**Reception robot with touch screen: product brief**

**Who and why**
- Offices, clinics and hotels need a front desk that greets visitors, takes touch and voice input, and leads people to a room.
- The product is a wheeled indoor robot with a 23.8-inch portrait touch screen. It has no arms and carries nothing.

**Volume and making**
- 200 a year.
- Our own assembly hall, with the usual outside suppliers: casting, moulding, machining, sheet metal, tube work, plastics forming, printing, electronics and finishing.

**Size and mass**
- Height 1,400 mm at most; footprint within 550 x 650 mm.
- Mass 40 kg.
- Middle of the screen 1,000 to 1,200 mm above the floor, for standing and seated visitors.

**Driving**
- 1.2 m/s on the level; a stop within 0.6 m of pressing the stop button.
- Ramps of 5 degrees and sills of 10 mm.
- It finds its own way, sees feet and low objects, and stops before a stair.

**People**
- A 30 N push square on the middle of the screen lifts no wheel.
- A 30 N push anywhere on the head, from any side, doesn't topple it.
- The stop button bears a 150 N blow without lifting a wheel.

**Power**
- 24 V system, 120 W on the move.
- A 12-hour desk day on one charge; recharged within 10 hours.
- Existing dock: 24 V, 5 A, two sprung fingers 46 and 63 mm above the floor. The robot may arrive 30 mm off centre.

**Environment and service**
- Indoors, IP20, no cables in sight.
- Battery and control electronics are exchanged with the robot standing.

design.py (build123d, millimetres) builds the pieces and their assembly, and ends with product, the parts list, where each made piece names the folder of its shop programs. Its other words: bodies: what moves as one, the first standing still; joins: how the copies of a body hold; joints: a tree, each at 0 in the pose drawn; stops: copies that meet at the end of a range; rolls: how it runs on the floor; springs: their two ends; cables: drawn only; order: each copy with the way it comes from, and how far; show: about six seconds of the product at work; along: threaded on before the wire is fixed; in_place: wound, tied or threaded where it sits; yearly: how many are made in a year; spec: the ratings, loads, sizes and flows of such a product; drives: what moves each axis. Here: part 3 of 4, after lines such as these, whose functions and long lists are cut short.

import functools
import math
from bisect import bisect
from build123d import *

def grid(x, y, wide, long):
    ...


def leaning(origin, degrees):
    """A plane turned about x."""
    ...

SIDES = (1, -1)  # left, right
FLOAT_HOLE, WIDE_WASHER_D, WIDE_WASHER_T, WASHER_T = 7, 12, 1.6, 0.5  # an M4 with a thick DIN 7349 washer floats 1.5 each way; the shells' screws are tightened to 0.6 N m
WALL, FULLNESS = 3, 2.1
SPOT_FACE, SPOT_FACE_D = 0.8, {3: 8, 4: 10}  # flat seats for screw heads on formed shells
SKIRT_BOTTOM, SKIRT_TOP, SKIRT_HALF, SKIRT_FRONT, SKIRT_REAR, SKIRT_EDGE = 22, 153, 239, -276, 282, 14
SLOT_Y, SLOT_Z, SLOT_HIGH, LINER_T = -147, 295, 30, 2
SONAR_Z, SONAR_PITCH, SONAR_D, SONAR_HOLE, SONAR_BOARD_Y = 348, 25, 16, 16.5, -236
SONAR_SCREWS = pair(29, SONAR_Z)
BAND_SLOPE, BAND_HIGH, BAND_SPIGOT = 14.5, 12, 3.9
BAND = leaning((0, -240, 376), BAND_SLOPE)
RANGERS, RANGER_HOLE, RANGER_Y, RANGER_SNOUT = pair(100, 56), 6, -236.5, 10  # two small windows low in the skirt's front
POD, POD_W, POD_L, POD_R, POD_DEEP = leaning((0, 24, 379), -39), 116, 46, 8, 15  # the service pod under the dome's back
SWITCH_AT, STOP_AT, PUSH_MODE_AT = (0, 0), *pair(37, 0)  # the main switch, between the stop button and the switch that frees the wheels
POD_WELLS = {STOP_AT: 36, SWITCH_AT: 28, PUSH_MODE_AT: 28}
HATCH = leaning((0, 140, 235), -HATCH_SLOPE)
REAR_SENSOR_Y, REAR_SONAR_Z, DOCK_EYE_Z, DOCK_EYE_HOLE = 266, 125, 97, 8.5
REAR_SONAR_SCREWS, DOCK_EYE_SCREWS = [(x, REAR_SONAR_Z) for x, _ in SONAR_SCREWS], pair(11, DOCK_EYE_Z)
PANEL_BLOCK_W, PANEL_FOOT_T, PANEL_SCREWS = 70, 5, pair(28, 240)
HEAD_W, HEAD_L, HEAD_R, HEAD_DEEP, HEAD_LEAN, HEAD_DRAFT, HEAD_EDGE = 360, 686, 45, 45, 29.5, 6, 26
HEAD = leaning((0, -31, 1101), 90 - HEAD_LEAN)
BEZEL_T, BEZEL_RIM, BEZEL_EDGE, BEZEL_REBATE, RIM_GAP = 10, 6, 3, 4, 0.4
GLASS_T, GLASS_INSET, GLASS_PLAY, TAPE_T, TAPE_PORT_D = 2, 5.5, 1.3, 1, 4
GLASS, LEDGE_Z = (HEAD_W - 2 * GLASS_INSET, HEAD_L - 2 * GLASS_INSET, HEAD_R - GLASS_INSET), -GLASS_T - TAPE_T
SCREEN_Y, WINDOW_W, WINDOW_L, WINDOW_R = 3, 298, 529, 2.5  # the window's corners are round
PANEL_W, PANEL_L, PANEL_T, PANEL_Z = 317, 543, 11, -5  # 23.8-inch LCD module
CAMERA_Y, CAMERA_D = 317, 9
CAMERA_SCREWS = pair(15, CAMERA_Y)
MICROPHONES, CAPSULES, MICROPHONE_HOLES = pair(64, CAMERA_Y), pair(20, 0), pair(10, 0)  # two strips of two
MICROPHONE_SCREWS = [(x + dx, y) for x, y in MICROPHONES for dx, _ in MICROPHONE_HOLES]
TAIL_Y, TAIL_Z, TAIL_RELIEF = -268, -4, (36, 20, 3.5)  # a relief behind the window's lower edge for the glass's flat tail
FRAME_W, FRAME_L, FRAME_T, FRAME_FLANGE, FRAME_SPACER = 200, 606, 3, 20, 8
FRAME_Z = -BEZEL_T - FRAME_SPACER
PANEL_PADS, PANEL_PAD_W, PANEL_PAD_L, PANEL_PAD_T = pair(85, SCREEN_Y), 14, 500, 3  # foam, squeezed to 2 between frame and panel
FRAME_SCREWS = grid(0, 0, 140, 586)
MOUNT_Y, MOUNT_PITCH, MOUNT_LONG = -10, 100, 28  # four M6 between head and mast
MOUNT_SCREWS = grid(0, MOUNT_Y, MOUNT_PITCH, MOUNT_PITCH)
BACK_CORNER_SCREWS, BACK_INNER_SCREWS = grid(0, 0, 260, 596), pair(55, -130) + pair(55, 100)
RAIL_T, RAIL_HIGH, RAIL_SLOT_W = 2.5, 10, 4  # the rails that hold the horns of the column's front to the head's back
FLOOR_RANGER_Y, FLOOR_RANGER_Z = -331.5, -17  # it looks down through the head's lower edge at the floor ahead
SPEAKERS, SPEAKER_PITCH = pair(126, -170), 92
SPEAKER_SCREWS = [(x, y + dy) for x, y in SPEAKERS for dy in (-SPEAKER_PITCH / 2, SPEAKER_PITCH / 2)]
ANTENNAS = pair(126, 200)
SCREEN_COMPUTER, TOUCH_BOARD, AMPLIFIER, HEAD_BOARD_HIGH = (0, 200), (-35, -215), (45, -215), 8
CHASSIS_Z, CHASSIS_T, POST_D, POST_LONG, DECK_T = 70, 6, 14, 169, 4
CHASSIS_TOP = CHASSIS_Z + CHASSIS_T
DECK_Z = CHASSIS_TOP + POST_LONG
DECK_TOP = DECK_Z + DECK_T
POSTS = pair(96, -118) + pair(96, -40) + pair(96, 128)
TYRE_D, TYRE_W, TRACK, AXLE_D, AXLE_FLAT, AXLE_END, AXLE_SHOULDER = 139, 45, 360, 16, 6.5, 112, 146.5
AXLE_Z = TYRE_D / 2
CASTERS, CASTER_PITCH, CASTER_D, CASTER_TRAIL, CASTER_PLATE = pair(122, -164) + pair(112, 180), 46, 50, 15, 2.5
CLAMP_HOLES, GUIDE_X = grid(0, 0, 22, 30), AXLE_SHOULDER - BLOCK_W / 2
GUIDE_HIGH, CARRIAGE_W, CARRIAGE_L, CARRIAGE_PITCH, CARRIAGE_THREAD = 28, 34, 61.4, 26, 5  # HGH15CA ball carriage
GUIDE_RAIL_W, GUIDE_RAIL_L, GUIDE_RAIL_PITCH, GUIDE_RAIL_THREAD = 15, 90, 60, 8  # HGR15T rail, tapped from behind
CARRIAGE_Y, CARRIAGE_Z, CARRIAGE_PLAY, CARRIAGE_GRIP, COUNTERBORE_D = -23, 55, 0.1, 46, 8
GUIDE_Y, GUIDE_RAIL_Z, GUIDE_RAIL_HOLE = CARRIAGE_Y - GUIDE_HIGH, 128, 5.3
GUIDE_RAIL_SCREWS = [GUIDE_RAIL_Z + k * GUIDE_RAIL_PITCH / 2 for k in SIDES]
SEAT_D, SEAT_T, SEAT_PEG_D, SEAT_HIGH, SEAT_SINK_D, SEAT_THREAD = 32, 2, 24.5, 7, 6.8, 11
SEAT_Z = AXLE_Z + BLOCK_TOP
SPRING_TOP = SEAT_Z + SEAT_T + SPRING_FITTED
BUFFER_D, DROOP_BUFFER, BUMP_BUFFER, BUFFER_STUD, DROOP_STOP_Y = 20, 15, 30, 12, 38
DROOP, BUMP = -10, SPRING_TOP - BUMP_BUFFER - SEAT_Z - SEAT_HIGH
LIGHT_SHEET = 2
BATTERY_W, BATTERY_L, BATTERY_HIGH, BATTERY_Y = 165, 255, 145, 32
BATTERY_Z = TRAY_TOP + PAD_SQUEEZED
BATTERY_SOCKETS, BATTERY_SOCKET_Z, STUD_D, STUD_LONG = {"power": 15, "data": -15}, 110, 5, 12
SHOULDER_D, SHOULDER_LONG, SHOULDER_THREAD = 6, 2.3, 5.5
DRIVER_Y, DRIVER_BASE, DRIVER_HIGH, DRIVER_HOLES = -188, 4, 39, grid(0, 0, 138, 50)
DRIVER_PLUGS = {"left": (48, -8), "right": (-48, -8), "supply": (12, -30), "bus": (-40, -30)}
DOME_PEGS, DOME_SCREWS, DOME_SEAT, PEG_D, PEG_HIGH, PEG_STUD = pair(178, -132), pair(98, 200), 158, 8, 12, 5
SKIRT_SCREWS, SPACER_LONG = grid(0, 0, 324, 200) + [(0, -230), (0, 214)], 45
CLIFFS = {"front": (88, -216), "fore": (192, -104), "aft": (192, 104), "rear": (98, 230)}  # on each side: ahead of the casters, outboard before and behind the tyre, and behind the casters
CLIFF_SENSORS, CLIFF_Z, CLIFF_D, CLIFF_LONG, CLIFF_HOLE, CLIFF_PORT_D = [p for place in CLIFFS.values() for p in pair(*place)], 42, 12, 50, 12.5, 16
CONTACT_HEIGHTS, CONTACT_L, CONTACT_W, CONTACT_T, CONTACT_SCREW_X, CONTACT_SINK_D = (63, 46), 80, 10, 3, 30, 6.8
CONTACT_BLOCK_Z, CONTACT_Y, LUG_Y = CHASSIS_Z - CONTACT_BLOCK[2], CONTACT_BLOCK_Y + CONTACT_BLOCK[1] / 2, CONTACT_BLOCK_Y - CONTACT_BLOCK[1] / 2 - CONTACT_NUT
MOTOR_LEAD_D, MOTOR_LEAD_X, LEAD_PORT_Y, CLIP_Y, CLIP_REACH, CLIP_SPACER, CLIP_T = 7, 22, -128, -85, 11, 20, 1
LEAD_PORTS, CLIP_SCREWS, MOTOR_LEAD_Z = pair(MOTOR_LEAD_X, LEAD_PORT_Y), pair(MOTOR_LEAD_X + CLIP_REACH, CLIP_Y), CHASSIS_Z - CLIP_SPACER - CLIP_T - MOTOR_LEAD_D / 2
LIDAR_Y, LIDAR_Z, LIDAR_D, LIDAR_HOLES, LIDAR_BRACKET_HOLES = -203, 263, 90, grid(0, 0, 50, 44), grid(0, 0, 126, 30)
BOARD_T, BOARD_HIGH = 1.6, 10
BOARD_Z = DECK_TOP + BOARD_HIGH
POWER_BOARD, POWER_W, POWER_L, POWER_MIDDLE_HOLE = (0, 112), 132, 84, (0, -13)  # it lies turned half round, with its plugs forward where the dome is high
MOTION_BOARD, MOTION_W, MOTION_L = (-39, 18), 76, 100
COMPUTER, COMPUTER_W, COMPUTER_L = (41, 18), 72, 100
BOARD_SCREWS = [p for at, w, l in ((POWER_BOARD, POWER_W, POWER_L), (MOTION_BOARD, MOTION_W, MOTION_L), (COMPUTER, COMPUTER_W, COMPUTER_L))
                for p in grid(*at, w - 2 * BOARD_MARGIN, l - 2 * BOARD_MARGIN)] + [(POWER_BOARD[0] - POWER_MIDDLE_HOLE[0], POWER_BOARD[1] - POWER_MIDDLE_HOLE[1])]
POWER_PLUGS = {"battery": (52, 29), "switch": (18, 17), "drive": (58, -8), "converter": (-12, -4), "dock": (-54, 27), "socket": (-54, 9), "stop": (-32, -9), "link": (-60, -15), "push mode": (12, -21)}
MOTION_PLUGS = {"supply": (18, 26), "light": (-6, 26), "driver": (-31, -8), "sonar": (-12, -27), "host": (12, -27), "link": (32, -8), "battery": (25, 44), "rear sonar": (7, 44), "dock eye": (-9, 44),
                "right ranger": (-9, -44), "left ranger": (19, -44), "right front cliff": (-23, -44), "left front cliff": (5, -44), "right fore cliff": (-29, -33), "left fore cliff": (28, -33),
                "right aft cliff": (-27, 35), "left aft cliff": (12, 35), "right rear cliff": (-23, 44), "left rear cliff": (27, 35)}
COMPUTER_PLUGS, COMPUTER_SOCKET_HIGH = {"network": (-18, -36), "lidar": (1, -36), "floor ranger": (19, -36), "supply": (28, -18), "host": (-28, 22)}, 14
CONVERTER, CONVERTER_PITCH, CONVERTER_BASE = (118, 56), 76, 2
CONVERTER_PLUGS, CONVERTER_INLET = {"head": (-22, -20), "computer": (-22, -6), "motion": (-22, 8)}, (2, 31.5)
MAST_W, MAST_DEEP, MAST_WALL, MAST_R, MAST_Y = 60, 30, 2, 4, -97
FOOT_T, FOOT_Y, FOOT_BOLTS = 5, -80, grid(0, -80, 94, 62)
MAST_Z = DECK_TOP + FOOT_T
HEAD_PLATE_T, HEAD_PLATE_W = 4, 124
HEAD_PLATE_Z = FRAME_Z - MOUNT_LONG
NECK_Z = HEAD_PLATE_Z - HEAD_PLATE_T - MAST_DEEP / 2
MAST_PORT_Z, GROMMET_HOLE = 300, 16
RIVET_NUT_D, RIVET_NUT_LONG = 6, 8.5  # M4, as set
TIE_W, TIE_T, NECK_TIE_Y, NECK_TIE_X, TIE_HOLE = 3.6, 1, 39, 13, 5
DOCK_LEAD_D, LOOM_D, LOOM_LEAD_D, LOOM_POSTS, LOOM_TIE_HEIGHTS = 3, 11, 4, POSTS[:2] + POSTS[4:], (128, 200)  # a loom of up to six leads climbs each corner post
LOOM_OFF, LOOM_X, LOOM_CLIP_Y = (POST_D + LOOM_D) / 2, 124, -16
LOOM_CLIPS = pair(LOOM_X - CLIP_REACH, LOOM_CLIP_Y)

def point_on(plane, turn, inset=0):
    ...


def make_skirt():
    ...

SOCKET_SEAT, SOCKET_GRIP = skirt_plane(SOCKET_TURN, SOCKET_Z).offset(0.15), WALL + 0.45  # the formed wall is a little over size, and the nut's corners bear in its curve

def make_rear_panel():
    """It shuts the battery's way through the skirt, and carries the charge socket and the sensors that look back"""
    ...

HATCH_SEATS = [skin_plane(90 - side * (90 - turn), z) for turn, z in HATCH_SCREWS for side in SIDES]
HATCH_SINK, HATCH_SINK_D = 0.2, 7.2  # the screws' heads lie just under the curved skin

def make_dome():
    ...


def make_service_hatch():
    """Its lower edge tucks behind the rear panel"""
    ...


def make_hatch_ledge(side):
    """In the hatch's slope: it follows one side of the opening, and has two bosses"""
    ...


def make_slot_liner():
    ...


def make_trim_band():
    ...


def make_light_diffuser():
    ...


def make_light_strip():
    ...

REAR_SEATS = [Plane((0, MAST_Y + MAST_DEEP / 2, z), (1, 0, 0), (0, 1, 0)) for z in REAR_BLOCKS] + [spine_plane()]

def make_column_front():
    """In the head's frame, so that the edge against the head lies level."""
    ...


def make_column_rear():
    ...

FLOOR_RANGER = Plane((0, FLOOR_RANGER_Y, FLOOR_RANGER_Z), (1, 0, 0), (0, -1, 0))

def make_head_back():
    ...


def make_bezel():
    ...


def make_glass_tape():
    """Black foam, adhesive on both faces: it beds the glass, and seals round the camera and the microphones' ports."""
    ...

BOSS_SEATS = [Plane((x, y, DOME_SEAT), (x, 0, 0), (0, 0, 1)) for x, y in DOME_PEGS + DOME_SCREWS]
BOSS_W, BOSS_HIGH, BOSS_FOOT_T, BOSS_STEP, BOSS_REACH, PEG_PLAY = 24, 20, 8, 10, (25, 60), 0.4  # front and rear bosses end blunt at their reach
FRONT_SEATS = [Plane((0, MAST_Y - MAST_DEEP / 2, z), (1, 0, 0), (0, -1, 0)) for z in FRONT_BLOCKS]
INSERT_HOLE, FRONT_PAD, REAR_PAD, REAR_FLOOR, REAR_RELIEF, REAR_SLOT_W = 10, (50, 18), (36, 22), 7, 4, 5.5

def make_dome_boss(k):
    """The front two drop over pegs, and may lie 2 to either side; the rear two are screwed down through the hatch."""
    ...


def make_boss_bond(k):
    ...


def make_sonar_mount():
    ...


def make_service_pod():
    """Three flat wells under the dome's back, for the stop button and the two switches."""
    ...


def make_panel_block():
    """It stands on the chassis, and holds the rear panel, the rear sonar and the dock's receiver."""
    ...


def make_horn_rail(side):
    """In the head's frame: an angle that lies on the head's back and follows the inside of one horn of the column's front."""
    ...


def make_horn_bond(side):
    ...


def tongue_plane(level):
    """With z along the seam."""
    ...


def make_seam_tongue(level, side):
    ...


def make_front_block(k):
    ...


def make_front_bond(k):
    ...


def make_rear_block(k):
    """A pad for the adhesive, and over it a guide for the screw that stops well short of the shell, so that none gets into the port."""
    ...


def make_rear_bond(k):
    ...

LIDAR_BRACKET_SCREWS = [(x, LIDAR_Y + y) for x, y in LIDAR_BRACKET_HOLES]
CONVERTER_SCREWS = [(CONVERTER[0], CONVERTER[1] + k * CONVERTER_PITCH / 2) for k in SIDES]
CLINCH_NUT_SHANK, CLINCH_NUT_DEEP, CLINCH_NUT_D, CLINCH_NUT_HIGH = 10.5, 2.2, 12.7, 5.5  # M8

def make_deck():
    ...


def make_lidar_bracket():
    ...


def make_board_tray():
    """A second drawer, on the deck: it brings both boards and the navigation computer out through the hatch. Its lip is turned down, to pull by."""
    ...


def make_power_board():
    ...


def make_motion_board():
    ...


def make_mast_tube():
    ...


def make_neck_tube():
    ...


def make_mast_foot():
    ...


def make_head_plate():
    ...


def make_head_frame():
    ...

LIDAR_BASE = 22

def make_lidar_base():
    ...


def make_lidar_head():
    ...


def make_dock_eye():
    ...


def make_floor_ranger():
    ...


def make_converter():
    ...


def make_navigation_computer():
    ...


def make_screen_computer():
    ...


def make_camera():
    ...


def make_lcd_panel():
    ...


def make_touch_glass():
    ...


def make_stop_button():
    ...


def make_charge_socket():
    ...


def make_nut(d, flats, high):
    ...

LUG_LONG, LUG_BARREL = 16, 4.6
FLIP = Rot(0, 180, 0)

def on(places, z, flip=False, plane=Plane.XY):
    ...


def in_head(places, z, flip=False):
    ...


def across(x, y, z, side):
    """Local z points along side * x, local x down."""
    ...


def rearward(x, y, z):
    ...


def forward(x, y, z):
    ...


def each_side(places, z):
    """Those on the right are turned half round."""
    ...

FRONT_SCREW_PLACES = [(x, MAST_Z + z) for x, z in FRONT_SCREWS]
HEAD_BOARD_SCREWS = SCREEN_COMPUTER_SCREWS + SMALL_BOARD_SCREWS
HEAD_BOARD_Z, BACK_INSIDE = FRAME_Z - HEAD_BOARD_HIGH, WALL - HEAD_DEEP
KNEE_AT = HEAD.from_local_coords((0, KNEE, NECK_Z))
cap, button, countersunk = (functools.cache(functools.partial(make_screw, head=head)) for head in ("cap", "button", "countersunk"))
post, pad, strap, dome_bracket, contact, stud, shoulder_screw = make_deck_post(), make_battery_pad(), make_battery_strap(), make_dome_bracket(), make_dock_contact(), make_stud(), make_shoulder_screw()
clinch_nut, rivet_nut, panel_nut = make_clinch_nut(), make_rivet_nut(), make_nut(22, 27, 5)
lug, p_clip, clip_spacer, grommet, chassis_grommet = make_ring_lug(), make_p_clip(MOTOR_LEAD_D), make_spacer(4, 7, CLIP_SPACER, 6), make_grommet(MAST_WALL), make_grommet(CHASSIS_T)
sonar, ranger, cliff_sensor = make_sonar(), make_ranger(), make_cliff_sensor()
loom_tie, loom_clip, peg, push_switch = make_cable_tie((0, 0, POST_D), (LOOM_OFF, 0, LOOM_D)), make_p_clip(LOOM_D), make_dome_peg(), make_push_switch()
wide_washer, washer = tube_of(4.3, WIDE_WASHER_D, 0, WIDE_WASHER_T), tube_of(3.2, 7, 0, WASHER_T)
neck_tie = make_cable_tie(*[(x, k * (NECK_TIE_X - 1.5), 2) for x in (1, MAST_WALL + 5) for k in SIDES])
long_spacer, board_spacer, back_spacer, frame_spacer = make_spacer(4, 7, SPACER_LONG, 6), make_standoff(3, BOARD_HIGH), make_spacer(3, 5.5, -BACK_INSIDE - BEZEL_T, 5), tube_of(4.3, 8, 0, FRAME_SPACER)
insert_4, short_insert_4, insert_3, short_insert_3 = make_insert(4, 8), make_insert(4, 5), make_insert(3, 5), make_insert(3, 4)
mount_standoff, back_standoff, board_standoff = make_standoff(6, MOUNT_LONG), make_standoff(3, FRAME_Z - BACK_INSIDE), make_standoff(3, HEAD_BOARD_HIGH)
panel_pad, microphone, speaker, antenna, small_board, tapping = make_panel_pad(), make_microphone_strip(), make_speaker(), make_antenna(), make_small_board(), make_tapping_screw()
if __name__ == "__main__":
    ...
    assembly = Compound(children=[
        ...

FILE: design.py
        *[place * peg for place in on(DOME_PEGS, DOME_SEAT)],  # Dome peg
        *[place * post for place in on(POSTS, CHASSIS_TOP)],  # Deck post
        *[place * button(6, 16) for place in on(POSTS, CHASSIS_Z, True) + on(POSTS, DECK_TOP)],  # Post screw
        *[place * loom_tie for z in LOOM_TIE_HEIGHTS for place in each_side(LOOM_POSTS, z)],  # Loom tie
        Pos(0, 0, DECK_Z) * make_deck(),  # Deck-1
        *[place * clinch_nut for place in on(FOOT_BOLTS, DECK_Z, True)],  # Clinch nut
        *[place * FLIP * loom_clip for place in each_side(LOOM_CLIPS, DECK_TOP)],  # Loom clip
        *[place * button(4, 8) for place in on(LOOM_CLIPS, DECK_TOP + 2 * CLIP_T)],  # Clip screw
        Pos(0, 0, DECK_TOP) * make_board_tray(),  # Board tray-1
        *[place * board_spacer for place in on(BOARD_SCREWS, DECK_TOP)],  # Board spacer
        Pos(*POWER_BOARD, BOARD_Z) * Rot(0, 0, 180) * make_power_board(),  # Power board-1
        Pos(*MOTION_BOARD, BOARD_Z) * make_motion_board(),  # Motion board-1
        Pos(*COMPUTER, BOARD_Z) * make_navigation_computer(),  # Navigation computer-1
        *[place * button(3, 6) for place in on(BOARD_SCREWS, BOARD_Z + BOARD_T)],  # Board screw
        Pos(*CONVERTER, DECK_TOP) * make_converter(),  # Converter-1
        *[place * cap(4, 6) for place in on(CONVERTER_SCREWS, DECK_TOP + CONVERTER_BASE)],  # Converter screw
        Pos(0, LIDAR_Y, DECK_TOP) * make_lidar_bracket(),  # Lidar bracket-1
        *[place * cap(4, 6) for place in on(LIDAR_BRACKET_SCREWS, DECK_TOP + LIGHT_SHEET)],  # Lidar bracket screw
        Pos(0, LIDAR_Y, LIDAR_Z) * make_lidar_base(),  # Lidar base-1
        Pos(0, LIDAR_Y, LIDAR_Z + LIDAR_BASE) * make_lidar_head(),  # Lidar head-1
        *[Pos(0, LIDAR_Y) * place * cap(3, 8) for place in on(LIDAR_HOLES, LIDAR_Z - LIGHT_SHEET, True)],  # Lidar screw
        Location() * make_dome(),  # Dome-1
        Location() * make_slot_liner(),  # Slot liner-1
        BOSS_SEATS[0].location * make_dome_boss(0),  # Front left boss-1
        BOSS_SEATS[1].location * make_dome_boss(1),  # Front right boss-1
        BOSS_SEATS[2].location * make_dome_boss(2),  # Rear left boss-1
        BOSS_SEATS[3].location * make_dome_boss(3),  # Rear right boss-1
        BOSS_SEATS[0].location * make_boss_bond(0),  # Front left boss bond-1
        BOSS_SEATS[1].location * make_boss_bond(1),  # Front right boss bond-1
        BOSS_SEATS[2].location * make_boss_bond(2),  # Rear left boss bond-1
        BOSS_SEATS[3].location * make_boss_bond(3),  # Rear right boss bond-1
        *[place * wide_washer for place in on(DOME_SCREWS, DOME_SEAT + BOSS_FOOT_T)],  # Wide washer
        *[place * button(4, 16) for place in on(DOME_SCREWS, DOME_SEAT + BOSS_FOOT_T + WIDE_WASHER_T)],  # Dome screw
        Location() * make_sonar_mount(),  # Sonar mount-1
        *[rearward(x, SONAR_BOARD_Y, z) * short_insert_3 for x, z in SONAR_SCREWS],  # Sonar insert
        *[place * sonar for place in (forward(0, SONAR_BOARD_Y, SONAR_Z), rearward(0, REAR_SENSOR_Y, REAR_SONAR_Z))],  # Sonar
        *[rearward(x, SONAR_BOARD_Y + BOARD_T, z) * button(3, 6) for x, z in SONAR_SCREWS],  # Sonar screw
        POD.location * make_service_pod(),  # Service pod-1
        POD.location * Pos(*STOP_AT) * make_stop_button(),  # Stop button-1
        POD.location * Pos(*SWITCH_AT) * push_switch,  # Main switch-1
        POD.location * Pos(*PUSH_MODE_AT) * push_switch,  # Push mode switch-1
        *[place * panel_nut for place in on(POD_WELLS, -WALL, True, POD)],  # Switch nut
        HATCH.location * make_hatch_ledge(1),  # Left hatch ledge-1
        HATCH.location * make_hatch_ledge(-1),  # Right hatch ledge-1
        *[plane.offset(-WALL - 0.5).location * short_insert_3 for plane in HATCH_SEATS],  # Hatch insert
        Location() * make_service_hatch(),  # Service hatch-1
        *[plane.offset(-HATCH_SINK).location * countersunk(3, 8) for plane in HATCH_SEATS],  # Hatch screw
        *[place * long_spacer for place in on(SKIRT_SCREWS, CHASSIS_Z, True)],  # Skirt spacer
        Location() * make_skirt(),  # Skirt-1
        *[place * button(4, 10) for place in on(SKIRT_SCREWS, SKIRT_BOTTOM + SPOT_FACE, True)],  # Skirt screw
        *[forward(x, RANGER_Y, z) * ranger for x, z in RANGERS],  # Ranger
        Location() * make_rear_panel(),  # Rear panel-1
        Location() * make_panel_block(),  # Panel block-1
        SOCKET_SEAT.location * make_charge_socket(),  # Charge socket-1
        SOCKET_SEAT.offset(-SOCKET_GRIP).location * FLIP * make_nut(16, 19, 4),  # Socket nut-1
        *[forward(x, REAR_SENSOR_Y, z) * short_insert_3 for x, z in REAR_SONAR_SCREWS + DOCK_EYE_SCREWS],  # Panel insert
        rearward(0, REAR_SENSOR_Y, DOCK_EYE_Z) * make_dock_eye(),  # Dock eye-1
        *[forward(x, REAR_SENSOR_Y - BOARD_T, z) * button(3, 6) for x, z in REAR_SONAR_SCREWS + DOCK_EYE_SCREWS],  # Rear sensor screw
        *[place * cap(4, 10) for place in on(PANEL_SCREWS, CHASSIS_TOP + PANEL_FOOT_T)],  # Panel screw
        Pos(0, 0, DECK_TOP) * make_mast_foot(),  # Mast foot-1
        Pos(0, MAST_Y, MAST_Z) * make_mast_tube(),  # Mast tube-1
        leaning(KNEE_AT, -HEAD_LEAN).location * make_neck_tube(),  # Neck tube-1
        HEAD.location * Pos(0, MOUNT_Y, HEAD_PLATE_Z) * make_head_plate(),  # Head plate-1
        *[across(side * MAST_W / 2, MAST_Y, MAST_PORT_Z, side) * grommet for side in SIDES],  # Grommet
        *[plane.location * rivet_nut for plane in REAR_SEATS],  # Rivet nut
        HEAD.location * Plane((0, NECK_TIE_Y, NECK_Z - MAST_DEEP / 2), (0, 0, 1), (0, 1, 0)).location * neck_tie,  # Head lead tie-1
        *[place * cap(8, 16) for place in on(FOOT_BOLTS, MAST_Z)],  # Mast bolt
        BAND.location * make_trim_band(),  # Trim band-1
        BAND.location * make_light_strip(),  # Light strip-1
        BAND.location * make_light_diffuser(),  # Light diffuser-1
        HEAD.location * make_column_front(),  # Column front-1
        FRONT_SEATS[0].location * make_front_block(0),  # Lower front block-1
        FRONT_SEATS[1].location * make_front_block(1),  # Upper front block-1
        *[rearward(x, MAST_Y - MAST_DEEP / 2, z) * insert_4 for x, z in FRONT_SCREW_PLACES],  # Block insert
        FRONT_SEATS[0].location * make_front_bond(0),  # Lower front block bond-1
        FRONT_SEATS[1].location * make_front_bond(1),  # Upper front block bond-1
        *[rearward(x, MAST_Y - MAST_DEEP / 2 + MAST_WALL, z) * wide_washer for x, z in FRONT_SCREW_PLACES],  # Wide washer
        *[rearward(x, MAST_Y - MAST_DEEP / 2 + MAST_WALL + WIDE_WASHER_T, z) * button(4, 10) for x, z in FRONT_SCREW_PLACES],  # Front shell screw
        HEAD.location * make_horn_rail(1),  # Left horn rail-1
        HEAD.location * make_horn_rail(-1),  # Right horn rail-1
        HEAD.location * make_horn_bond(1),  # Left horn rail bond-1
        HEAD.location * make_horn_bond(-1),  # Right horn rail bond-1
        Location() * make_column_rear(),  # Column rear-1
        tongue_plane("lower").location * make_seam_tongue("lower", 1),  # Lower left tongue-1
        tongue_plane("lower").location * make_seam_tongue("lower", -1),  # Lower right tongue-1
        tongue_plane("upper").location * make_seam_tongue("upper", 1),  # Upper left tongue-1
        tongue_plane("upper").location * make_seam_tongue("upper", -1),  # Upper right tongue-1
        REAR_SEATS[0].location * make_rear_block(0),  # Lower rear block-1
        REAR_SEATS[1].location * make_rear_block(1),  # Upper rear block-1
        REAR_SEATS[2].location * make_rear_block(2),  # Spine block-1
        REAR_SEATS[0].location * make_rear_bond(0),  # Lower rear block bond-1
        REAR_SEATS[1].location * make_rear_bond(1),  # Upper rear block bond-1
        REAR_SEATS[2].location * make_rear_bond(2),  # Spine block bond-1
        *[plane.offset(REAR_FLOOR).location * wide_washer for plane in REAR_SEATS],  # Wide washer
        *[plane.offset(REAR_FLOOR + WIDE_WASHER_T).location * button(4, 16) for plane in REAR_SEATS],  # Rear shell screw
        HEAD.location * make_bezel(),  # Bezel-1
        HEAD.location * Pos(0, 0, LEDGE_Z) * make_glass_tape(),  # Glass tape-1
        HEAD.location * make_touch_glass(),  # Touch glass-1
        HEAD.location * Pos(0, SCREEN_Y, PANEL_Z) * make_lcd_panel(),  # LCD panel-1
        *[place * short_insert_4 for place in in_head(FRAME_SCREWS, -BEZEL_T, True)],  # Frame insert
        *[place * insert_3 for place in in_head(BACK_CORNER_SCREWS, -BEZEL_T, True)],  # Corner insert
        *[place * back_spacer for place in in_head(BACK_CORNER_SCREWS, -BEZEL_T, True)],  # Corner spacer
        HEAD.location * Pos(0, CAMERA_Y, -BEZEL_T) * make_camera(),  # Camera-1
        *[place * microphone for place in in_head(MICROPHONES, -BEZEL_T)],  # Microphone strip
        *[place * tapping for place in in_head(CAMERA_SCREWS + MICROPHONE_SCREWS, -BEZEL_T - BOARD_T, True)],  # Sensor screw
        *[place * frame_spacer for place in in_head(FRAME_SCREWS, FRAME_Z)],  # Frame spacer
        HEAD.location * Pos(0, 0, FRAME_Z) * make_head_frame(),  # Head frame-1
        *[place * panel_pad for place in in_head(PANEL_PADS, FRAME_Z)],  # Panel pad
        *[place * button(4, 16) for place in in_head(FRAME_SCREWS, FRAME_Z - FRAME_T, True)],  # Frame screw
        *[place * mount_standoff for place in in_head(MOUNT_SCREWS, FRAME_Z, True)],  # Mount standoff
        *[place * back_standoff for place in in_head(BACK_INNER_SCREWS, FRAME_Z, True)],  # Back standoff
        *[place * board_standoff for place in in_head(HEAD_BOARD_SCREWS, FRAME_Z, True)],  # Board standoff
        HEAD.location * Pos(*SCREEN_COMPUTER, HEAD_BOARD_Z) * FLIP * make_screen_computer(),  # Screen computer-1
        HEAD.location * Pos(*TOUCH_BOARD, HEAD_BOARD_Z) * FLIP * small_board,  # Touch controller-1
        HEAD.location * Pos(*AMPLIFIER, HEAD_BOARD_Z) * FLIP * small_board,  # Amplifier-1
        *[place * button(3, 6) for place in in_head(HEAD_BOARD_SCREWS, HEAD_BOARD_Z - BOARD_T, True)],  # Head board screw
        HEAD.location * make_head_back(),  # Head back-1
        HEAD.location * FLOOR_RANGER.location * make_floor_ranger(),  # Floor ranger-1
        *[place * speaker for place in in_head(SPEAKERS, BACK_INSIDE)],  # Speaker
        *[place * antenna for place in in_head(ANTENNAS, BACK_INSIDE)],  # Antenna
        *[place * button(3, 8) for place in in_head(SPEAKER_SCREWS, SPOT_FACE - HEAD_DEEP, True)],  # Speaker screw
        *[place * button(3, 8) for place in in_head(BACK_CORNER_SCREWS, SPOT_FACE - HEAD_DEEP, True)],  # Back screw
        *[place * washer for place in in_head(BACK_INNER_SCREWS, -HEAD_DEEP - RAIL_T, True)],  # Horn rail washer
        *[place * button(3, 12) for place in in_head(BACK_INNER_SCREWS, -HEAD_DEEP - RAIL_T - WASHER_T, True)],  # Horn rail screw
        *[place * cap(6, 16) for place in in_head(MOUNT_SCREWS, HEAD_PLATE_Z - HEAD_PLATE_T, True)],  # Head bolt
    ])

# ---- Wiring


def lead(d, colour, corners, start_on="frame", bend=3.2):
    """A cable along straight runs, with each corner rounded at so many diameters."""
    points = [Vector(p) for p in corners]
    ways = [(b - a).normalized() for a, b in zip(points, points[1:])]
    through = [(points[0], ways[0])]
    for corner, before, after in zip(points[1:], ways, ways[1:]):
        reach = bend * d * math.tan(math.radians(before.get_angle(after)) / 2)
        through += [(corner - before * reach, before), (corner + after * reach, after)]
    through.append((points[-1], ways[-1]))
    through = [through[0]] + [b for a, b in zip(through, through[1:]) if (b[0] - a[0]).length > 1]
    return {"d": d, "finish": f"{colour} rubber",
            "through": [[start_on if k < 2 else "frame", [round(v, 2) for v in point], [round(v, 4) for v in way]] for k, (point, way) in enumerate(through)]}


def head_points(*points):
    return [HEAD.from_local_coords(p) for p in points]


def pod_points(at, dx, *depths):
    return [POD.from_local_coords((at[0] + dx, at[1], -depth)) for depth in depths]


WIRE_Z, HEAD_WIRE_Z, POLES = BOARD_Z + 6, HEAD_BOARD_Z - 4, ((1, "red"), (-1, "black"))
SIDE_WORDS = list(zip(SIDES, ("left", "right")))


def down_to(x, y, z, bottom=WIRE_Z):
    return [(x, y, z), (x, y, bottom)]


def down_to_power(name, z, dx=0, dy=0):
    return down_to(POWER_BOARD[0] - POWER_PLUGS[name][0] + dx, POWER_BOARD[1] - POWER_PLUGS[name][1] + dy, z)


def down_to_motion(name, z):
    return down_to(MOTION_BOARD[0] + MOTION_PLUGS[name][0], MOTION_BOARD[1] + MOTION_PLUGS[name][1], z)


def down_to_computer(name, z):
    return down_to(COMPUTER[0] + COMPUTER_PLUGS[name][0], COMPUTER[1] + COMPUTER_PLUGS[name][1], z, BOARD_Z + COMPUTER_SOCKET_HIGH)


def from_converter(name, z):
    return down_to(CONVERTER[0] + CONVERTER_PLUGS[name][0], CONVERTER[1] + CONVERTER_PLUGS[name][1], z, DECK_TOP + 30)[::-1]


def service_loop(x, y, down):
    """Back along x to y, across, and forward again to a socket: the slack that lets the board tray draw out."""
    return [(x, y, down[0][2]), (down[0][0], y, down[0][2]), *down]


def from_driver(name, z, dx=0):
    x, y = DRIVER_PLUGS[name]
    return [(x + dx, DRIVER_Y + y, height) for height in (CHASSIS_TOP + DRIVER_HIGH, z)]


def from_battery(name, dx=0):
    """Up behind the board tray, and forward under the hatch."""
    x, y, z = BATTERY_SOCKETS[name] + dx, BATTERY_Y + BATTERY_L / 2 + 8, BATTERY_Z + BATTERY_SOCKET_Z
    return [(x, y, z), (x, y + 14, z), (x, y + 14, 252), (x, 128, 305)]


def from_cliff(name, side):
    x, y = CLIFFS[name]
    return [(side * x, y, z) for z in (CLIFF_Z + CLIFF_LONG, LOOM_FOOT)]


LOOM_FOOT, LOOM_Z = 108, DECK_TOP + CLIP_T + LOOM_D / 2


def in_loom(way, side, k):
    """The k-th of six places round a loom that sets out upright; place 0 lies outboard. The way is given for the left side."""
    points, off = [Vector(p) for p in way], Vector((LOOM_D - LOOM_LEAD_D) / 2, 0, 0).rotate(Axis.Z, 60 * k)
    run = [points[0] + off]
    for a, b, c in zip(points, points[1:], points[2:]):
        before, after = (b - a).normalized(), (c - b).normalized()
        off -= before * off.dot(before + after) / before.dot(before + after)
        run.append(b + off)
        off -= after * off.dot(after)
    return [(side * p.X, p.Y, p.Z) for p in (*run, points[-1] + off)]


def front_loom(start, side, k, down):
    """Up a front post through its two ties, through the deck's window and its clip, and in a high arch to a socket."""
    x, y = POSTS[0][0] + LOOM_OFF, POSTS[0][1]
    run = in_loom([(x, y, LOOM_FOOT), (x, y, 214), (LOOM_X, -64, LOOM_Z), (LOOM_X, LOOM_CLIP_Y + 22, LOOM_Z), (LOOM_X, LOOM_CLIP_Y + 22, 290)], side, k)
    round_post = [(run[0][0], y - 30, LOOM_FOOT)] if start[-1][1] < y else []
    return [*start, *round_post, *run[:-1], (*run[-1][:2], down[0][2]), *down]


def rear_loom(start, side, k, down):
    """Outside the battery's way, up a rear post through its two ties, and through the deck's small window."""
    x, y = POSTS[4][0] + LOOM_OFF, POSTS[4][1]
    run = in_loom([(x, y, LOOM_FOOT), (x, y, 212), (100, 106, 236), (100, 106, 270), (80, 80, 292)], side, k)
    round_bracket = [(run[0][0] + side * 14, 206, LOOM_FOOT)] if start[-1][1] > y else []
    return [*start, *round_bracket, *run[:-1], (*run[-1][:2], down[0][2]), *down]


def from_panel(z):
    return [(0, REAR_SENSOR_Y - 8, z), (0, 230, z), (-80, 230, z + 12)]


def from_socket(dx):
    return [tuple(SOCKET_SEAT.from_local_coords((dx, 0, -depth))) for depth in (18, 36)]


NECK_WIRE_Z = NECK_Z - MAST_DEEP / 2 + MAST_WALL + 3


def up_mast(side):
    x = 8 * side
    return [(x, MAST_Y, MAST_PORT_Z), KNEE_AT + Vector(x, 0, 0), *head_points((x, 0, NECK_WIRE_Z), (x, 60, NECK_WIRE_Z), (15 * side, 104, -32), (15 * side, 150, -32))]


def floor_ranger_lead():
    """Up the inside of the head's back to a plug in its window, and down the mast between the two thick cables."""
    y, z = FLOOR_RANGER_Y + 7, FLOOR_RANGER_Z
    in_the_head = head_points((0, y, z), (0, y + 8, z), (0, y + 36, -39), (0, 110, -39), (0, 110, NECK_WIRE_Z), (0, 36, NECK_WIRE_Z), (0, 20, NECK_Z - 3))
    return [*in_the_head, KNEE_AT, (0, MAST_Y, MAST_PORT_Z - 4.5), (86, MAST_Y, MAST_PORT_Z - 4.5), *service_loop(86, 46, down_to_computer("floor ranger", 288))]


def from_dock(k):
    """From a contact's lug round the chassis's edge."""
    x, y, z = CONTACT_SCREW_X + LUG_LONG, LUG_Y - LUG_BARREL / 2 - 0.1, CONTACT_HEIGHTS[k < 0]
    return [(x, y, z), (x + 14, y, z), *[(94 - 2.5 * k, 245, height) for height in (z, LOOM_FOOT - 6 + 2 * k)], (112, 232, LOOM_FOOT - 6 + 2 * k)]


def converter_lead(k):
    x, y = CONVERTER[0] + CONVERTER_INLET[0] + 2.5 * k, CONVERTER[1] + CONVERTER_INLET[1] + 2.5
    return [(x, y, WIRE_Z), (x, y + 12, WIRE_Z), (x - 8, y + 12, 286 + 2 * k), *down_to_power("converter", 300 + 2 * k, 2.5 * k)]

def motor_lead(side, name):
    """It hangs free under the chassis from the axle to its clip, which takes up the wheel's travel, and rises through a grommet."""
    way = [(AXLE_END, 0, AXLE_Z), (96, 0, AXLE_Z), (72, 0, MOTOR_LEAD_Z), (MOTOR_LEAD_X, 0, MOTOR_LEAD_Z), (MOTOR_LEAD_X, LEAD_PORT_Y, MOTOR_LEAD_Z), (MOTOR_LEAD_X, LEAD_PORT_Y, 160)]
    return [(side * x, y, z) for x, y, z in way] + from_driver(name, 160, -4 * side)[::-1]


CABLES = [
    *[lead(4, colour, [*from_battery("power", -3.6 * k), *down_to_power("battery", 314 + 2 * k, 3.6 * k)]) for k, colour in POLES],
    lead(3, "grey", [*from_battery("data"), *down_to_motion("battery", 300)]),
    *[lead(4, colour, front_loom(from_driver("supply", 138, -3.6 * k), -1, 3 + (k < 0), down_to_power("drive", 298, dy=3.6 * k))) for k, colour in POLES],
    *[lead(4, "red", [*pod_points(SWITCH_AT, 5 * k, 30, 54), *down_to_power("switch", 318 + 3 * k, dy=3.6 * k)]) for k in SIDES],
    *[lead(3, "orange", [*pod_points(PUSH_MODE_AT, 5 * k, 30, 50), *down_to_power("push mode", 292, 3 * k)]) for k in SIDES],
    lead(3, "yellow", [*pod_points(STOP_AT, 0, 20, 42), *down_to_power("stop", 296)]),
    *[lead(3, colour, rear_loom(from_socket(3 * k), 1, 2 + (k < 0), down_to_power("socket", 300 + 2 * k, -2.5 * k))) for k, colour in POLES],
    *[lead(DOCK_LEAD_D, colour, rear_loom(from_dock(k), 1, 4 + (k < 0), down_to_power("dock", 300 + 2 * k, -2.5 * k))) for k, colour in POLES],
    *[lead(3, colour, converter_lead(k)) for k, colour in POLES],
    lead(4, "grey", [*down_to_power("link", 284)[::-1], *down_to_motion("link", 286)]),
    *[lead(MOTOR_LEAD_D, "black", motor_lead(side, name), "carrier", bend=5) for side, name in SIDE_WORDS],
    lead(4, "grey", front_loom(from_driver("bus", 138), 1, 3, down_to_motion("driver", 326))),
    *[lead(3, "black", front_loom(from_cliff(place, side), side, k, down_to_motion(f"{name} {place} cliff", 312 + k))) for side, name in SIDE_WORDS for place, k in (("fore", 0), ("front", 2))],
    *[lead(3, "grey", front_loom([(x, RANGER_Y + 1, z + 8), (x, RANGER_Y + 1, LOOM_FOOT)], side, 5, down_to_motion(f"{name} ranger", 320))) for (side, name), (x, z) in zip(SIDE_WORDS, RANGERS)],
    *[lead(3, "black", rear_loom(from_cliff(place, side), side, k, down_to_motion(f"{name} {place} cliff", 310 + 4 * k))) for side, name in SIDE_WORDS for place, k in (("aft", 0), ("rear", 1))],
    lead(3, "grey", rear_loom(from_panel(REAR_SONAR_Z), -1, 3, down_to_motion("rear sonar", 318))),
    lead(4, "grey", rear_loom(from_panel(DOCK_EYE_Z), -1, 4, down_to_motion("dock eye", 316))),
    lead(6, "black", [*from_converter("head", MAST_PORT_Z), (CONVERTER[0] + CONVERTER_PLUGS["head"][0], MAST_Y, MAST_PORT_Z), *up_mast(1)]),
    lead(6, "blue", [*service_loop(-88, 26, down_to_computer("network", MAST_PORT_Z))[::-1], (-88, MAST_Y, MAST_PORT_Z), *up_mast(-1)]),
    lead(3, "grey", floor_ranger_lead()),
    lead(4, "black", [*from_converter("computer", 308), *down_to_computer("supply", 308)]),
    lead(4, "black", [*from_converter("motion", 328), *down_to_motion("supply", 328)]),
    lead(4, "black", [(0, LIDAR_Y + 49, LIDAR_Z + 7), (0, -138, LIDAR_Z + 7), (76, -138, LIDAR_Z + 7), (76, -100, LIDAR_Z + 7), (76, -44, 293), *service_loop(76, 54, down_to_computer("lidar", 293))]),
    lead(3, "grey", [*down_to_computer("host", 290)[::-1], *down_to_motion("host", 290)]),
    lead(4, "grey", [(0, SONAR_BOARD_Y + 8, SONAR_Z), (0, -195, SONAR_Z), (-96, -120, 335), *service_loop(-96, 56, down_to_motion("sonar", 306))]),
    lead(3, "white", [point_on(BAND, 148, BAND_SPIGOT - 0.8) - BAND.z_dir * 15, point_on(BAND, 148, BAND_SPIGOT - 0.8) - BAND.z_dir * 65, *service_loop(-76, 104, down_to_motion("light", 288))]),
    *[lead(2, "grey", head_points((45 * side, 150, HEAD_WIRE_Z), (45 * side, 142, HEAD_WIRE_Z), (25 * side, 130, HEAD_WIRE_Z), (25 * side, 118, HEAD_WIRE_Z), (25 * side, 118, PANEL_Z - PANEL_T))) for side in SIDES],
    *[lead(3, "black", head_points((73 * side, 200, HEAD_WIRE_Z), (85 * side, 200, HEAD_WIRE_Z), (85 * side, -170, HEAD_WIRE_Z), (x, -170, HEAD_WIRE_Z), (x, y + 18, HEAD_WIRE_Z))) for side, (x, y) in zip(SIDES, (AMPLIFIER, TOUCH_BOARD))],
    *[lead(2, "red", head_points((45 + 8 * side, -233, -29), (45 + 8 * side, -250 + 3 * side, -29), (80 * side, -250, -40), (112 * side, -250, -40), (126 * side, -238, -33), (126 * side, -222, -33))) for side in SIDES],
    lead(0.5, "orange", head_points((0, -254, -GLASS_T), (0, -259, TAIL_Z - 0.5), (0, -273, TAIL_Z - 0.5), (0, -273, -24), (0, -262, -24), (-35, -245, -29), (-35, -233, -29))),
    lead(3, "black", head_points((0, 312, -16), (0, 312, HEAD_WIRE_Z), (0, 250, HEAD_WIRE_Z))),
    *[lead(2, "white", head_points((64 * side, 314, -16), (64 * side, 314, HEAD_WIRE_Z), (45 * side, 275, HEAD_WIRE_Z), (45 * side, 250, HEAD_WIRE_Z))) for side in SIDES],
    *[lead(1.2, "grey", head_points((60 * side, 225, -28), (80 * side, 225, -40), (112 * side, 225, -40), (126 * side, 215, -41))) for side in SIDES],
]

# ---- Product


def copies(name, *numbers):
    """Copies 1 to n of a piece, or those from one number to another."""
    first, last = numbers if len(numbers) == 2 else (1, *numbers)
    return [f"{name}-{k}" for k in range(first, last + 1)]


def made(name, material, finish, **words):
    return {name: {"folder": name.lower().replace(" ", "_"), "material": material, "finish": finish, **words}}


def bought(name, sold_as, finish, material, grams, **words):
    return {name: {"bought": sold_as, "finish": finish, "material": material, "grams": grams, **words}}


def thread(male, d, pitch, start, end, x=0, y=0):
    return {"male": male, "d": d, "pitch": pitch, "from": [x, y, start], "to": [x, y, end]}


def tapped_along_y(d, pitch, start, end, places):
    return [{"male": False, "d": d, "pitch": pitch, "from": [x, start, z], "to": [x, end, z]} for x, z in places]


def spacer(name, d, pitch, long, stud, grams):
    return bought(name, f"hexagon spacer M{d} x {long}, male-female", "brass", "brass", grams, threads=[thread(True, d, pitch, 0, -stud), thread(False, d, pitch, long, long - min(3 * d, long - 2))])


def put(names, way=None, travel=40):
    return {"put": [names] if isinstance(names, str) else names, **({"from": [round(v, 4) for v in way], "travel": travel} if way else {})}


def bedded(names):
    return {"put": [f"{name} bond-1" for name in names], "in_place": "poured"}


UP, DOWN, FRONT, REAR, BEHIND, BEFORE = (0, 0, 1), (0, 0, -1), (0, -1, 0), (0, 1, 0), tuple(-HEAD.z_dir), tuple(HEAD.z_dir)
BOSSES = ["Front left boss", "Front right boss", "Rear left boss", "Rear right boss"]
FRONT_BLOCK_NAMES, REAR_BLOCK_NAMES = ["Lower front block", "Upper front block"], ["Lower rear block", "Upper rear block", "Spine block"]
HORN_RAILS, HATCH_LEDGES = ["Left horn rail", "Right horn rail"], ["Left hatch ledge", "Right hatch ledge"]
BEDDED = {"Dome": BOSSES, "Column front": FRONT_BLOCK_NAMES + HORN_RAILS, "Column rear": REAR_BLOCK_NAMES}
TONGUE_NAMES = ["Lower left tongue", "Lower right tongue", "Upper left tongue", "Upper right tongue"]
SIDE_NAMES, CASTER_NAMES = list(zip((1, 2), SIDES, ("left", "right"))), list(zip((1, 2, 3, 4), CASTERS, ("front left", "front right", "rear left", "rear right")))
MOTOR = "hub servo motor 5.5 inch, 24 V 150 W, 3 N m rated, 9 N m peak, Hall sensors and 4096-count encoder, IP54"
CASTER, LIDAR = "swivel plate caster 50 mm, ball race, polyurethane wheel, 40 kg", "360 degree lidar, 12 m, 5 V 2 W, with its brushless scan motor"
GUIDE = "linear ball guide 15 mm: HGH15CA carriage on a 90 mm HGR15T rail"
STANDARD = {
    "ISO7380 M5x8": ["Caster screw"], "ISO4762 M5x8": ["Lock screw"], "ISO4762 M5x10": ["Guide bracket screw", "Guide rail screw"], "ISO4762 M5x35": ["Contact block screw"],
    "ISO4762 M6x35": ["Clamp screw"], "ISO7380 M6x16": ["Post screw"], "ISO4762 M6x16": ["Head bolt"], "ISO4762 M8x16": ["Mast bolt"],
    "ISO10642 M3x8": ["Hatch screw"], "ISO10642 M3x16": ["Seat screw"], "ISO10642 M3x30": ["Contact screw"], "ISO4762 M4x50": ["Carriage screw"],
    "ISO4762 M4x6": ["Converter screw", "Lidar bracket screw"], "ISO4762 M4x8": ["Dome bracket screw", "Driver screw"], "ISO4762 M4x10": ["Panel screw"],
    "ISO7380 M4x8": ["Clip screw"], "ISO7380 M4x10": ["Skirt screw", "Front shell screw"], "ISO7380 M4x16": ["Frame screw", "Dome screw", "Rear shell screw"], "ISO4762 M3x8": ["Lidar screw"], "ISO7380 M3x12": ["Horn rail screw"],
    "ISO7380 M3x6": ["Board screw", "Sonar screw", "Rear sensor screw", "Head board screw"], "ISO7380 M3x8": ["Speaker screw", "Back screw"], "TAPPING 2.2x6.5": ["Sensor screw"],
    "ISO7040 M6": ["Bump stop nut"], "ISO7040 M5": ["Strap nut"], "ISO4032 M3": ["Contact nut", "Lug nut"], "ISO2338 4x12": ["Guide dowel"], "STUD M5x12": ["Strap stud"],
    "INSERT M4x8": ["Block insert"], "INSERT M4x5": ["Frame insert"], "INSERT M3x5": ["Corner insert"], "INSERT M3x4": ["Sonar insert", "Panel insert", "Hatch insert"],
    "STANDOFF M6x28": ["Mount standoff"], "STANDOFF M3x24": ["Back standoff"], "STANDOFF M3x8": ["Board standoff"], "STANDOFF M3x10": ["Board spacer"],
    "ISO7089 M3": ["Horn rail washer"]}

product = {
    "name": "Reception robot with a 23.8-inch touch screen",
    "yearly": 200,
    "pieces": {
        **made("Skirt", "ABS", "#1a1a1c plastic"), **made("Rear panel", "ABS", "#1a1a1c plastic"), **made("Bezel", "ABS", "#141416 plastic"),
        **{k: v for name in ("Dome", "Service hatch", "Slot liner", "Column front", "Column rear", "Head back") for k, v in made(name, "ABS", "white plastic").items()},
        **made("Trim band", "PA12", "silver paint"), **made("Service pod", "ABS", "white plastic"),
        **made("Light diffuser", "PA12", "#6f86ff plastic"),
        **{k: v for name in (*BOSSES, *FRONT_BLOCK_NAMES, *REAR_BLOCK_NAMES, "Sonar mount", "Panel block") for k, v in made(name, "ABS", "grey plastic").items()},
        **{k: v for name in (*HORN_RAILS, *TONGUE_NAMES, *HATCH_LEDGES) for k, v in made(name, "PA12", "white plastic").items()},
        **made("Chassis plate", "aluminium 6061-T6", "dark grey paint"), **made("Deck", "aluminium 5052-H32", "dark grey paint"),
        **{k: v for name in ("Mast foot", "Mast tube", "Neck tube", "Head plate") for k, v in made(name, "mild steel S235", "dark grey paint").items()},
        **{k: v for name in ("Guide bracket", "Dome bracket", "Battery tray", "Battery strap", "Lidar bracket") for k, v in made(name, "mild steel S235", "zinc steel").items()},
        **made("Deck post", "aluminium 6061-T6", "aluminium"), **made("Spring seat", "acetal (POM)", "white plastic"),
        **made("Axle block", "aluminium 6061-T6", "aluminium"), **made("Axle cap", "aluminium 6061-T6", "aluminium"), **made("Wheel spring", "spring steel", "blackened steel"),
        **made("Battery pad", "foam", "black rubber"), **made("Panel pad", "foam", "black rubber"), **made("Glass tape", "foam", "#08080a plastic"), **made("Head frame", "aluminium 5052-H32", "aluminium"),
        **made("Axle beam", "aluminium 6061-T6", "aluminium"), **made("Board tray", "aluminium 5052-H32", "aluminium"),
        **made("Contact block", "acetal (POM)", "black plastic"), **made("Dock contact", "brass C360", "nickel"),
        **made("Power board", "FR4", "green plastic"), **made("Motion board", "FR4", "green plastic"),
        **bought("Motor stator", MOTOR, "steel", "steel", 850), **bought("Motor winding", MOTOR, "copper", "copper", 400),
        **bought("Motor rotor", MOTOR, "black paint", "aluminium", 1050), **bought("Tyre", MOTOR, "black rubber", "rubber", 300),
        **bought("Guide rail", GUIDE, "steel", "steel", 130, threads=tapped_along_y(5, 0.8, 0, GUIDE_RAIL_THREAD, [(0, z - GUIDE_RAIL_Z) for z in GUIDE_RAIL_SCREWS])),
        **bought("Guide carriage", GUIDE, "steel", "steel", 180, threads=tapped_along_y(4, 0.7, GUIDE_HIGH, GUIDE_HIGH - CARRIAGE_THREAD, grid(0, 0, CARRIAGE_PITCH, CARRIAGE_PITCH))),
        **bought("Caster plate", CASTER, "zinc steel", "steel", 120), **bought("Caster fork", CASTER, "zinc steel", "steel", 70), **bought("Caster wheel", CASTER, "black plastic", "polyurethane", 50),
        **bought("Lidar base", LIDAR, "black plastic", "ABS", 150, threads=[thread(False, 3, 0.5, 0, 7, x, y) for x, y in LIDAR_HOLES]), **bought("Lidar head", LIDAR, "black plastic", "PC", 70),
        **bought("Battery", "lithium iron phosphate battery 25.6 V 40 Ah with protection board, thermistor, RS-485 charge gauge and XT60 socket", "blue plastic", "ABS", 7500),
        **bought("Servo driver", "dual hub servo driver 24 V, 2 x 15 A, RS-485", "black paint", "aluminium", 420),
        **bought("Converter", "DC-DC converter 24 V to 12 V 6 A, short-circuit proof, potted in an aluminium case", "aluminium", "aluminium", 200),
        **bought("Navigation computer", "single-board navigation computer 12 V 10 W with heat sink", "green plastic", "FR4", 170),
        **bought("Screen computer", "Android single-board computer 12 V 6 W with heat sink, LVDS and wireless", "green plastic", "FR4", 150),
        **bought("Touch controller", "USB touch controller module 5 V 0.5 W", "green plastic", "FR4", 15), **bought("Amplifier", "class D amplifier module 12 V 2 x 5 W", "blue plastic", "FR4", 20),
        **bought("LCD panel", "23.8-inch LCD module, 12 V 14 W", "#3032a4 plastic", "glass", 2200),
        **bought("Touch glass", "23.8-inch capacitive touch glass, chemically toughened, 2 mm, cut and drilled to order", "clear", "glass", 1180),
        **bought("Camera", "USB camera module 2 megapixel, 5 V 1 W", "dark grey plastic", "FR4", 8), **bought("Microphone strip", "digital microphone module, two capsules, 3.3 V", "green plastic", "FR4", 3),
        **bought("Speaker", "boxed speaker 8 ohm 5 W", "black plastic", "ABS", 70, threads=[thread(False, 3, 0.5, 0, 8, 0, k * SPEAKER_PITCH / 2) for k in SIDES]),
        **bought("Antenna", "self-adhesive 2.4 and 5 GHz antenna", "black plastic", "FR4", 2), **bought("Sonar", "ultrasonic range module 40 kHz, 5 V", "#2a2a2e plastic", "FR4", 12),
        **bought("Ranger", "time-of-flight range sensor module, 8 x 8 zones over 60 degrees, 5 V", "black plastic", "FR4", 2), **bought("Dock eye", "infrared dock receiver module, two channels, 5 V", "black plastic", "FR4", 4),
        **bought("Floor ranger", "time-of-flight depth sensor module, 100 x 100 points over 60 degrees, 2.5 m, USB 5 V 1 W", "black plastic", "FR4", 5),
        **bought("Cliff sensor", "photoelectric sensor M12 with background suppression, 60 mm, 12 V 0.3 W", "nickel", "brass", 25, threads=[thread(True, CLIFF_D, 1, 0, CLIFF_LONG - 6)]),
        **bought("Sensor nut", "panel nut M12 x 1", "nickel", "brass", 4, threads=[thread(False, CLIFF_D, 1, 0, 4)]),
        **bought("Light strip", "self-adhesive LED strip, blue, 12 V 2 W", "white plastic", "silicone", 6, flexible=True),
        **bought("Stop button", "latching emergency stop switch 22 mm, short body, two normally closed contacts", "red plastic", "PA6", 25, threads=[thread(True, 22, 1, 0, -10)]),
        **{k: v for name in ("Main switch", "Push mode switch")
           for k, v in bought(name, "latching push switch 22 mm, high current, 30 A", "stainless steel", "stainless steel", 35, threads=[thread(True, 22, 1, 0, -12)]).items()},
        **bought("Charge socket", "GX16 two-pole panel socket 7 A", "nickel", "zinc", 15, threads=[thread(True, 16, 1, 0, -10)]),
        **bought("Switch nut", "panel nut M22 x 1", "black plastic", "PA6", 2, threads=[thread(False, 22, 1, 0, 5)]), **bought("Socket nut", "panel nut M16 x 1", "nickel", "brass", 4, threads=[thread(False, 16, 1, 0, 4)]),
        **bought("Clinch nut", "self-clinching nut M8, for a 10.5 mm hole in sheet of 2.3 mm and more", "zinc steel", "steel", 4, threads=[thread(False, 8, 1.25, -CLINCH_NUT_DEEP, CLINCH_NUT_HIGH)]),
        **bought("Drawer screw", "low-head shoulder screw M5, shoulder 6 x 2.3", "stainless steel", "stainless steel", 3, threads=[thread(True, 5, 0.8, 0, -SHOULDER_THREAD)]),
        **bought("Motor lead clip", "nylon P-clip for 7 mm cable", "black plastic", "PA6", 1), **bought("Chassis grommet", "split rubber grommet for a 16 mm hole in 6 mm plate", "black rubber", "rubber", 2),
        **bought("Rivet nut", "blind rivet nut M4, flat head, knurled shank, for a 6 mm hole", "zinc steel", "steel", 1.5, set=True, threads=[thread(False, 4, 0.7, -3, -RIVET_NUT_LONG)]),
        **bought("Ring lug", "crimp ring terminal M3 for 1.5 mm2", "tin", "copper", 1),
        **{k: v for name in ("Loom tie", "Head lead tie") for k, v in bought(name, "cable tie 3.6 x 140", "black plastic", "PA6", 0.5, flexible=True).items()},
        **bought("Loom clip", "nylon P-clip for an 11 mm loom", "black plastic", "PA6", 1.5), **bought("Wide washer", "DIN 7349 thick washer M4, 12 x 1.6", "zinc steel", "steel", 1.2),
        **bought("Dome peg", "locating pin 8 x 12 with a tapered nose and an M4 x 5 stud", "stainless steel", "stainless steel", 4, threads=[thread(True, 4, 0.7, 0, -PEG_STUD)]),
        **{k: v for names in BEDDED.values() for name in names
           for k, v in bought(f"{name} bond", "gap-filling adhesive, two-part methacrylate resin from the cartridge", "#e8e2cf plastic", "resin", 5 if name in HORN_RAILS else 1.5).items()},
        **bought("Bump stop", "rubber buffer 20 x 30 with M6 x 12 stud", "black rubber", "rubber", 18, threads=[thread(True, 6, 1, 0, -BUFFER_STUD)]),
        **bought("Droop stop", "rubber buffer 20 x 15 with M6 x 12 stud", "black rubber", "rubber", 12, threads=[thread(True, 6, 1, 0, -BUFFER_STUD)]),
        **bought("Grommet", "split rubber grommet for a 16 mm hole", "black rubber", "rubber", 1), **bought("Frame spacer", "round spacer 8 x 4.3 x 8", "aluminium", "aluminium", 0.8),
        **spacer("Skirt spacer", 4, 0.7, SPACER_LONG, 6, 15), **spacer("Clip spacer", 4, 0.7, CLIP_SPACER, 6, 7), **spacer("Corner spacer", 3, 0.5, -BACK_INSIDE - BEZEL_T, 5, 7),
        **{name: {"bought": size} for size, names in STANDARD.items() for name in names},
    },
    "bodies": {
        "frame": ["Chassis plate-1"],
        "carrier": ["Axle beam-1", *copies("Carriage screw", 8), *copies("Clamp screw", 8),
                    *[copy for piece in ("Axle block", "Guide carriage", "Axle cap", "Motor stator", "Motor winding", "Spring seat", "Seat screw") for copy in copies(piece, 2)]],
        **{f"{name} wheel": [f"Motor rotor-{k}", f"Tyre-{k}"] for k, _, name in SIDE_NAMES},
        **{f"{name} fork": [f"Caster fork-{k}"] for k, _, name in CASTER_NAMES}, **{f"{name} caster": [f"Caster wheel-{k}"] for k, _, name in CASTER_NAMES},
        "scanner": ["Lidar head-1"],
    },
    "joins": [
        # MIG fillets on the mast, in a jig that holds foot and head plate to 0.1 degree; the deck's nuts are clinched from below
        ["Mast tube-1", "Mast foot-1", "weld"], ["Neck tube-1", "Mast tube-1", "weld"], ["Head plate-1", "Neck tube-1", "weld"], *[[nut, "Deck-1", "press"] for nut in copies("Clinch nut", 4)],
        *[[nut, tube, "crimp"] for nut, tube in zip(copies("Rivet nut", 3), ("Mast tube-1", "Mast tube-1", "Neck tube-1"))],  # upset behind the wall with a pulling tool
        *[[tie, f"Deck post-{POSTS.index(post) + 1}", "tie"] for tie, post in zip(copies("Loom tie", 8), LOOM_POSTS * 2)], ["Head lead tie-1", "Neck tube-1", "tie"],
        *[[dowel, "Chassis plate-1", "press"] for dowel in copies("Guide dowel", 4)],
        *[[standoff, "Head frame-1", "press"] for standoff in copies("Mount standoff", 4) + copies("Back standoff", 4) + copies("Board standoff", 8)],
        *[[insert, "Bezel-1", "press"] for insert in copies("Frame insert", 4) + copies("Corner insert", 4)], *[[insert, "Sonar mount-1", "press"] for insert in copies("Sonar insert", 2)],
        *[[stud, "Battery tray-1", "press"] for stud in copies("Strap stud", 4)], *[[standoff, "Board tray-1", "press"] for standoff in copies("Board spacer", 13)],
        *[[insert, f"{ledge}-1", "press"] for insert, ledge in zip(copies("Hatch insert", 4), HATCH_LEDGES * 2)], *[[insert, "Panel block-1", "press"] for insert in copies("Panel insert", 4)],
        *[[insert, f"{FRONT_BLOCK_NAMES[k // 2]}-1", "press"] for k, insert in enumerate(copies("Block insert", 4))],
        # gap-filling methacrylate adhesive on ABS, epoxy on the sintered nylon; glass, pads, strip and antennas are stuck with adhesive tape
        *[[f"{name}-1", "Dome-1", "glue"] for name in ("Slot liner", "Sonar mount", "Service pod", *HATCH_LEDGES, "Trim band", "Light diffuser")], ["Light diffuser-1", "Trim band-1", "glue"], ["Light strip-1", "Trim band-1", "glue"],
        *[[f"{name} bond-1", f"{piece}-1", "glue"] for shell, names in BEDDED.items() for name in names for piece in (name, shell)], *[[f"{name}-1", "Column rear-1", "glue"] for name in TONGUE_NAMES],
        ["Panel block-1", "Rear panel-1", "glue"], *[[ranger, "Skirt-1", "glue"] for ranger in copies("Ranger", 2)], ["Floor ranger-1", "Head back-1", "glue"],
        ["Glass tape-1", "Bezel-1", "glue"], ["Touch glass-1", "Glass tape-1", "glue"], *[[pad, "Head frame-1", "glue"] for pad in copies("Panel pad", 2)], *[[antenna, "Head back-1", "glue"] for antenna in copies("Antenna", 2)],
        *[[pad, under, "glue"] for pad, under in zip(copies("Battery pad", 8), ["Battery tray-1"] * 4 + copies("Battery strap", 2) * 2)],
    ],
    "joints": [
        {"name": "suspension", "type": "slide", "on": "frame", "moves": "carrier", "at": [GUIDE_X, GUIDE_Y + GUIDE_RAIL_W / 2, AXLE_Z + CARRIAGE_Z], "axis": [0, 0, 1], "range": [DROOP, BUMP]},
        *[{"name": f"{name} drive", "type": "hinge", "on": "carrier", "moves": f"{name} wheel", "at": [side * TRACK / 2, 0, AXLE_Z], "axis": [1, 0, 0]} for _, side, name in SIDE_NAMES],
        *[{"name": f"{name} swivel", "type": "hinge", "on": "frame", "moves": f"{name} fork", "at": [x, y, CHASSIS_Z - 10], "axis": [0, 0, 1]} for _, (x, y), name in CASTER_NAMES],
        *[{"name": f"{name} roll", "type": "hinge", "on": f"{name} fork", "moves": f"{name} caster", "at": [x, y + CASTER_TRAIL, CASTER_D / 2], "axis": [1, 0, 0]} for _, (x, y), name in CASTER_NAMES],
        {"name": "lidar scan", "type": "hinge", "on": "frame", "moves": "scanner", "at": [0, LIDAR_Y, SLOT_Z], "axis": [0, 0, 1]},
    ],
    "stops": [stop for k in (1, 2) for stop in ({"joint": "suspension", "at": DROOP, "between": [f"Axle block-{k}", f"Droop stop-{k}"]},
                                                {"joint": "suspension", "at": BUMP, "between": [f"Spring seat-{k}", f"Bump stop-{k}"]})],
    # 4.3 N/mm, pressed 16 mm: 69 N and, with half the axle's own weight, 103 N under each tyre, whatever it pulls or brakes, since the guides are upright.
    "springs": [{"copy": f"Wheel spring-{k}", "from": ["carrier", [side * GUIDE_X, 0, SEAT_Z + SEAT_T]], "to": ["frame", [side * GUIDE_X, 0, SPRING_TOP]]} for k, side, _ in SIDE_NAMES],
    # 990 degrees a second on a 139 tyre is 1.2 m/s
    "drives": [*[{"joint": f"{name} drive", "by": [f"Motor stator-{k}", f"Motor rotor-{k}"], "rated": 3, "peak": 9, "speed": 990, "brake": False} for k, _, name in SIDE_NAMES],
               {"joint": "lidar scan", "by": ["Lidar base-1", "Lidar head-1"], "rated": 0.005, "peak": 0.015, "speed": 3600, "brake": False}],
    "rolls": {"along": [0, -1, 0], "wheels": [[f"{name} drive", f"Tyre-{k}"] for k, _, name in SIDE_NAMES] + [[f"{name} roll", f"Caster wheel-{k}"] for k, _, name in CASTER_NAMES]},
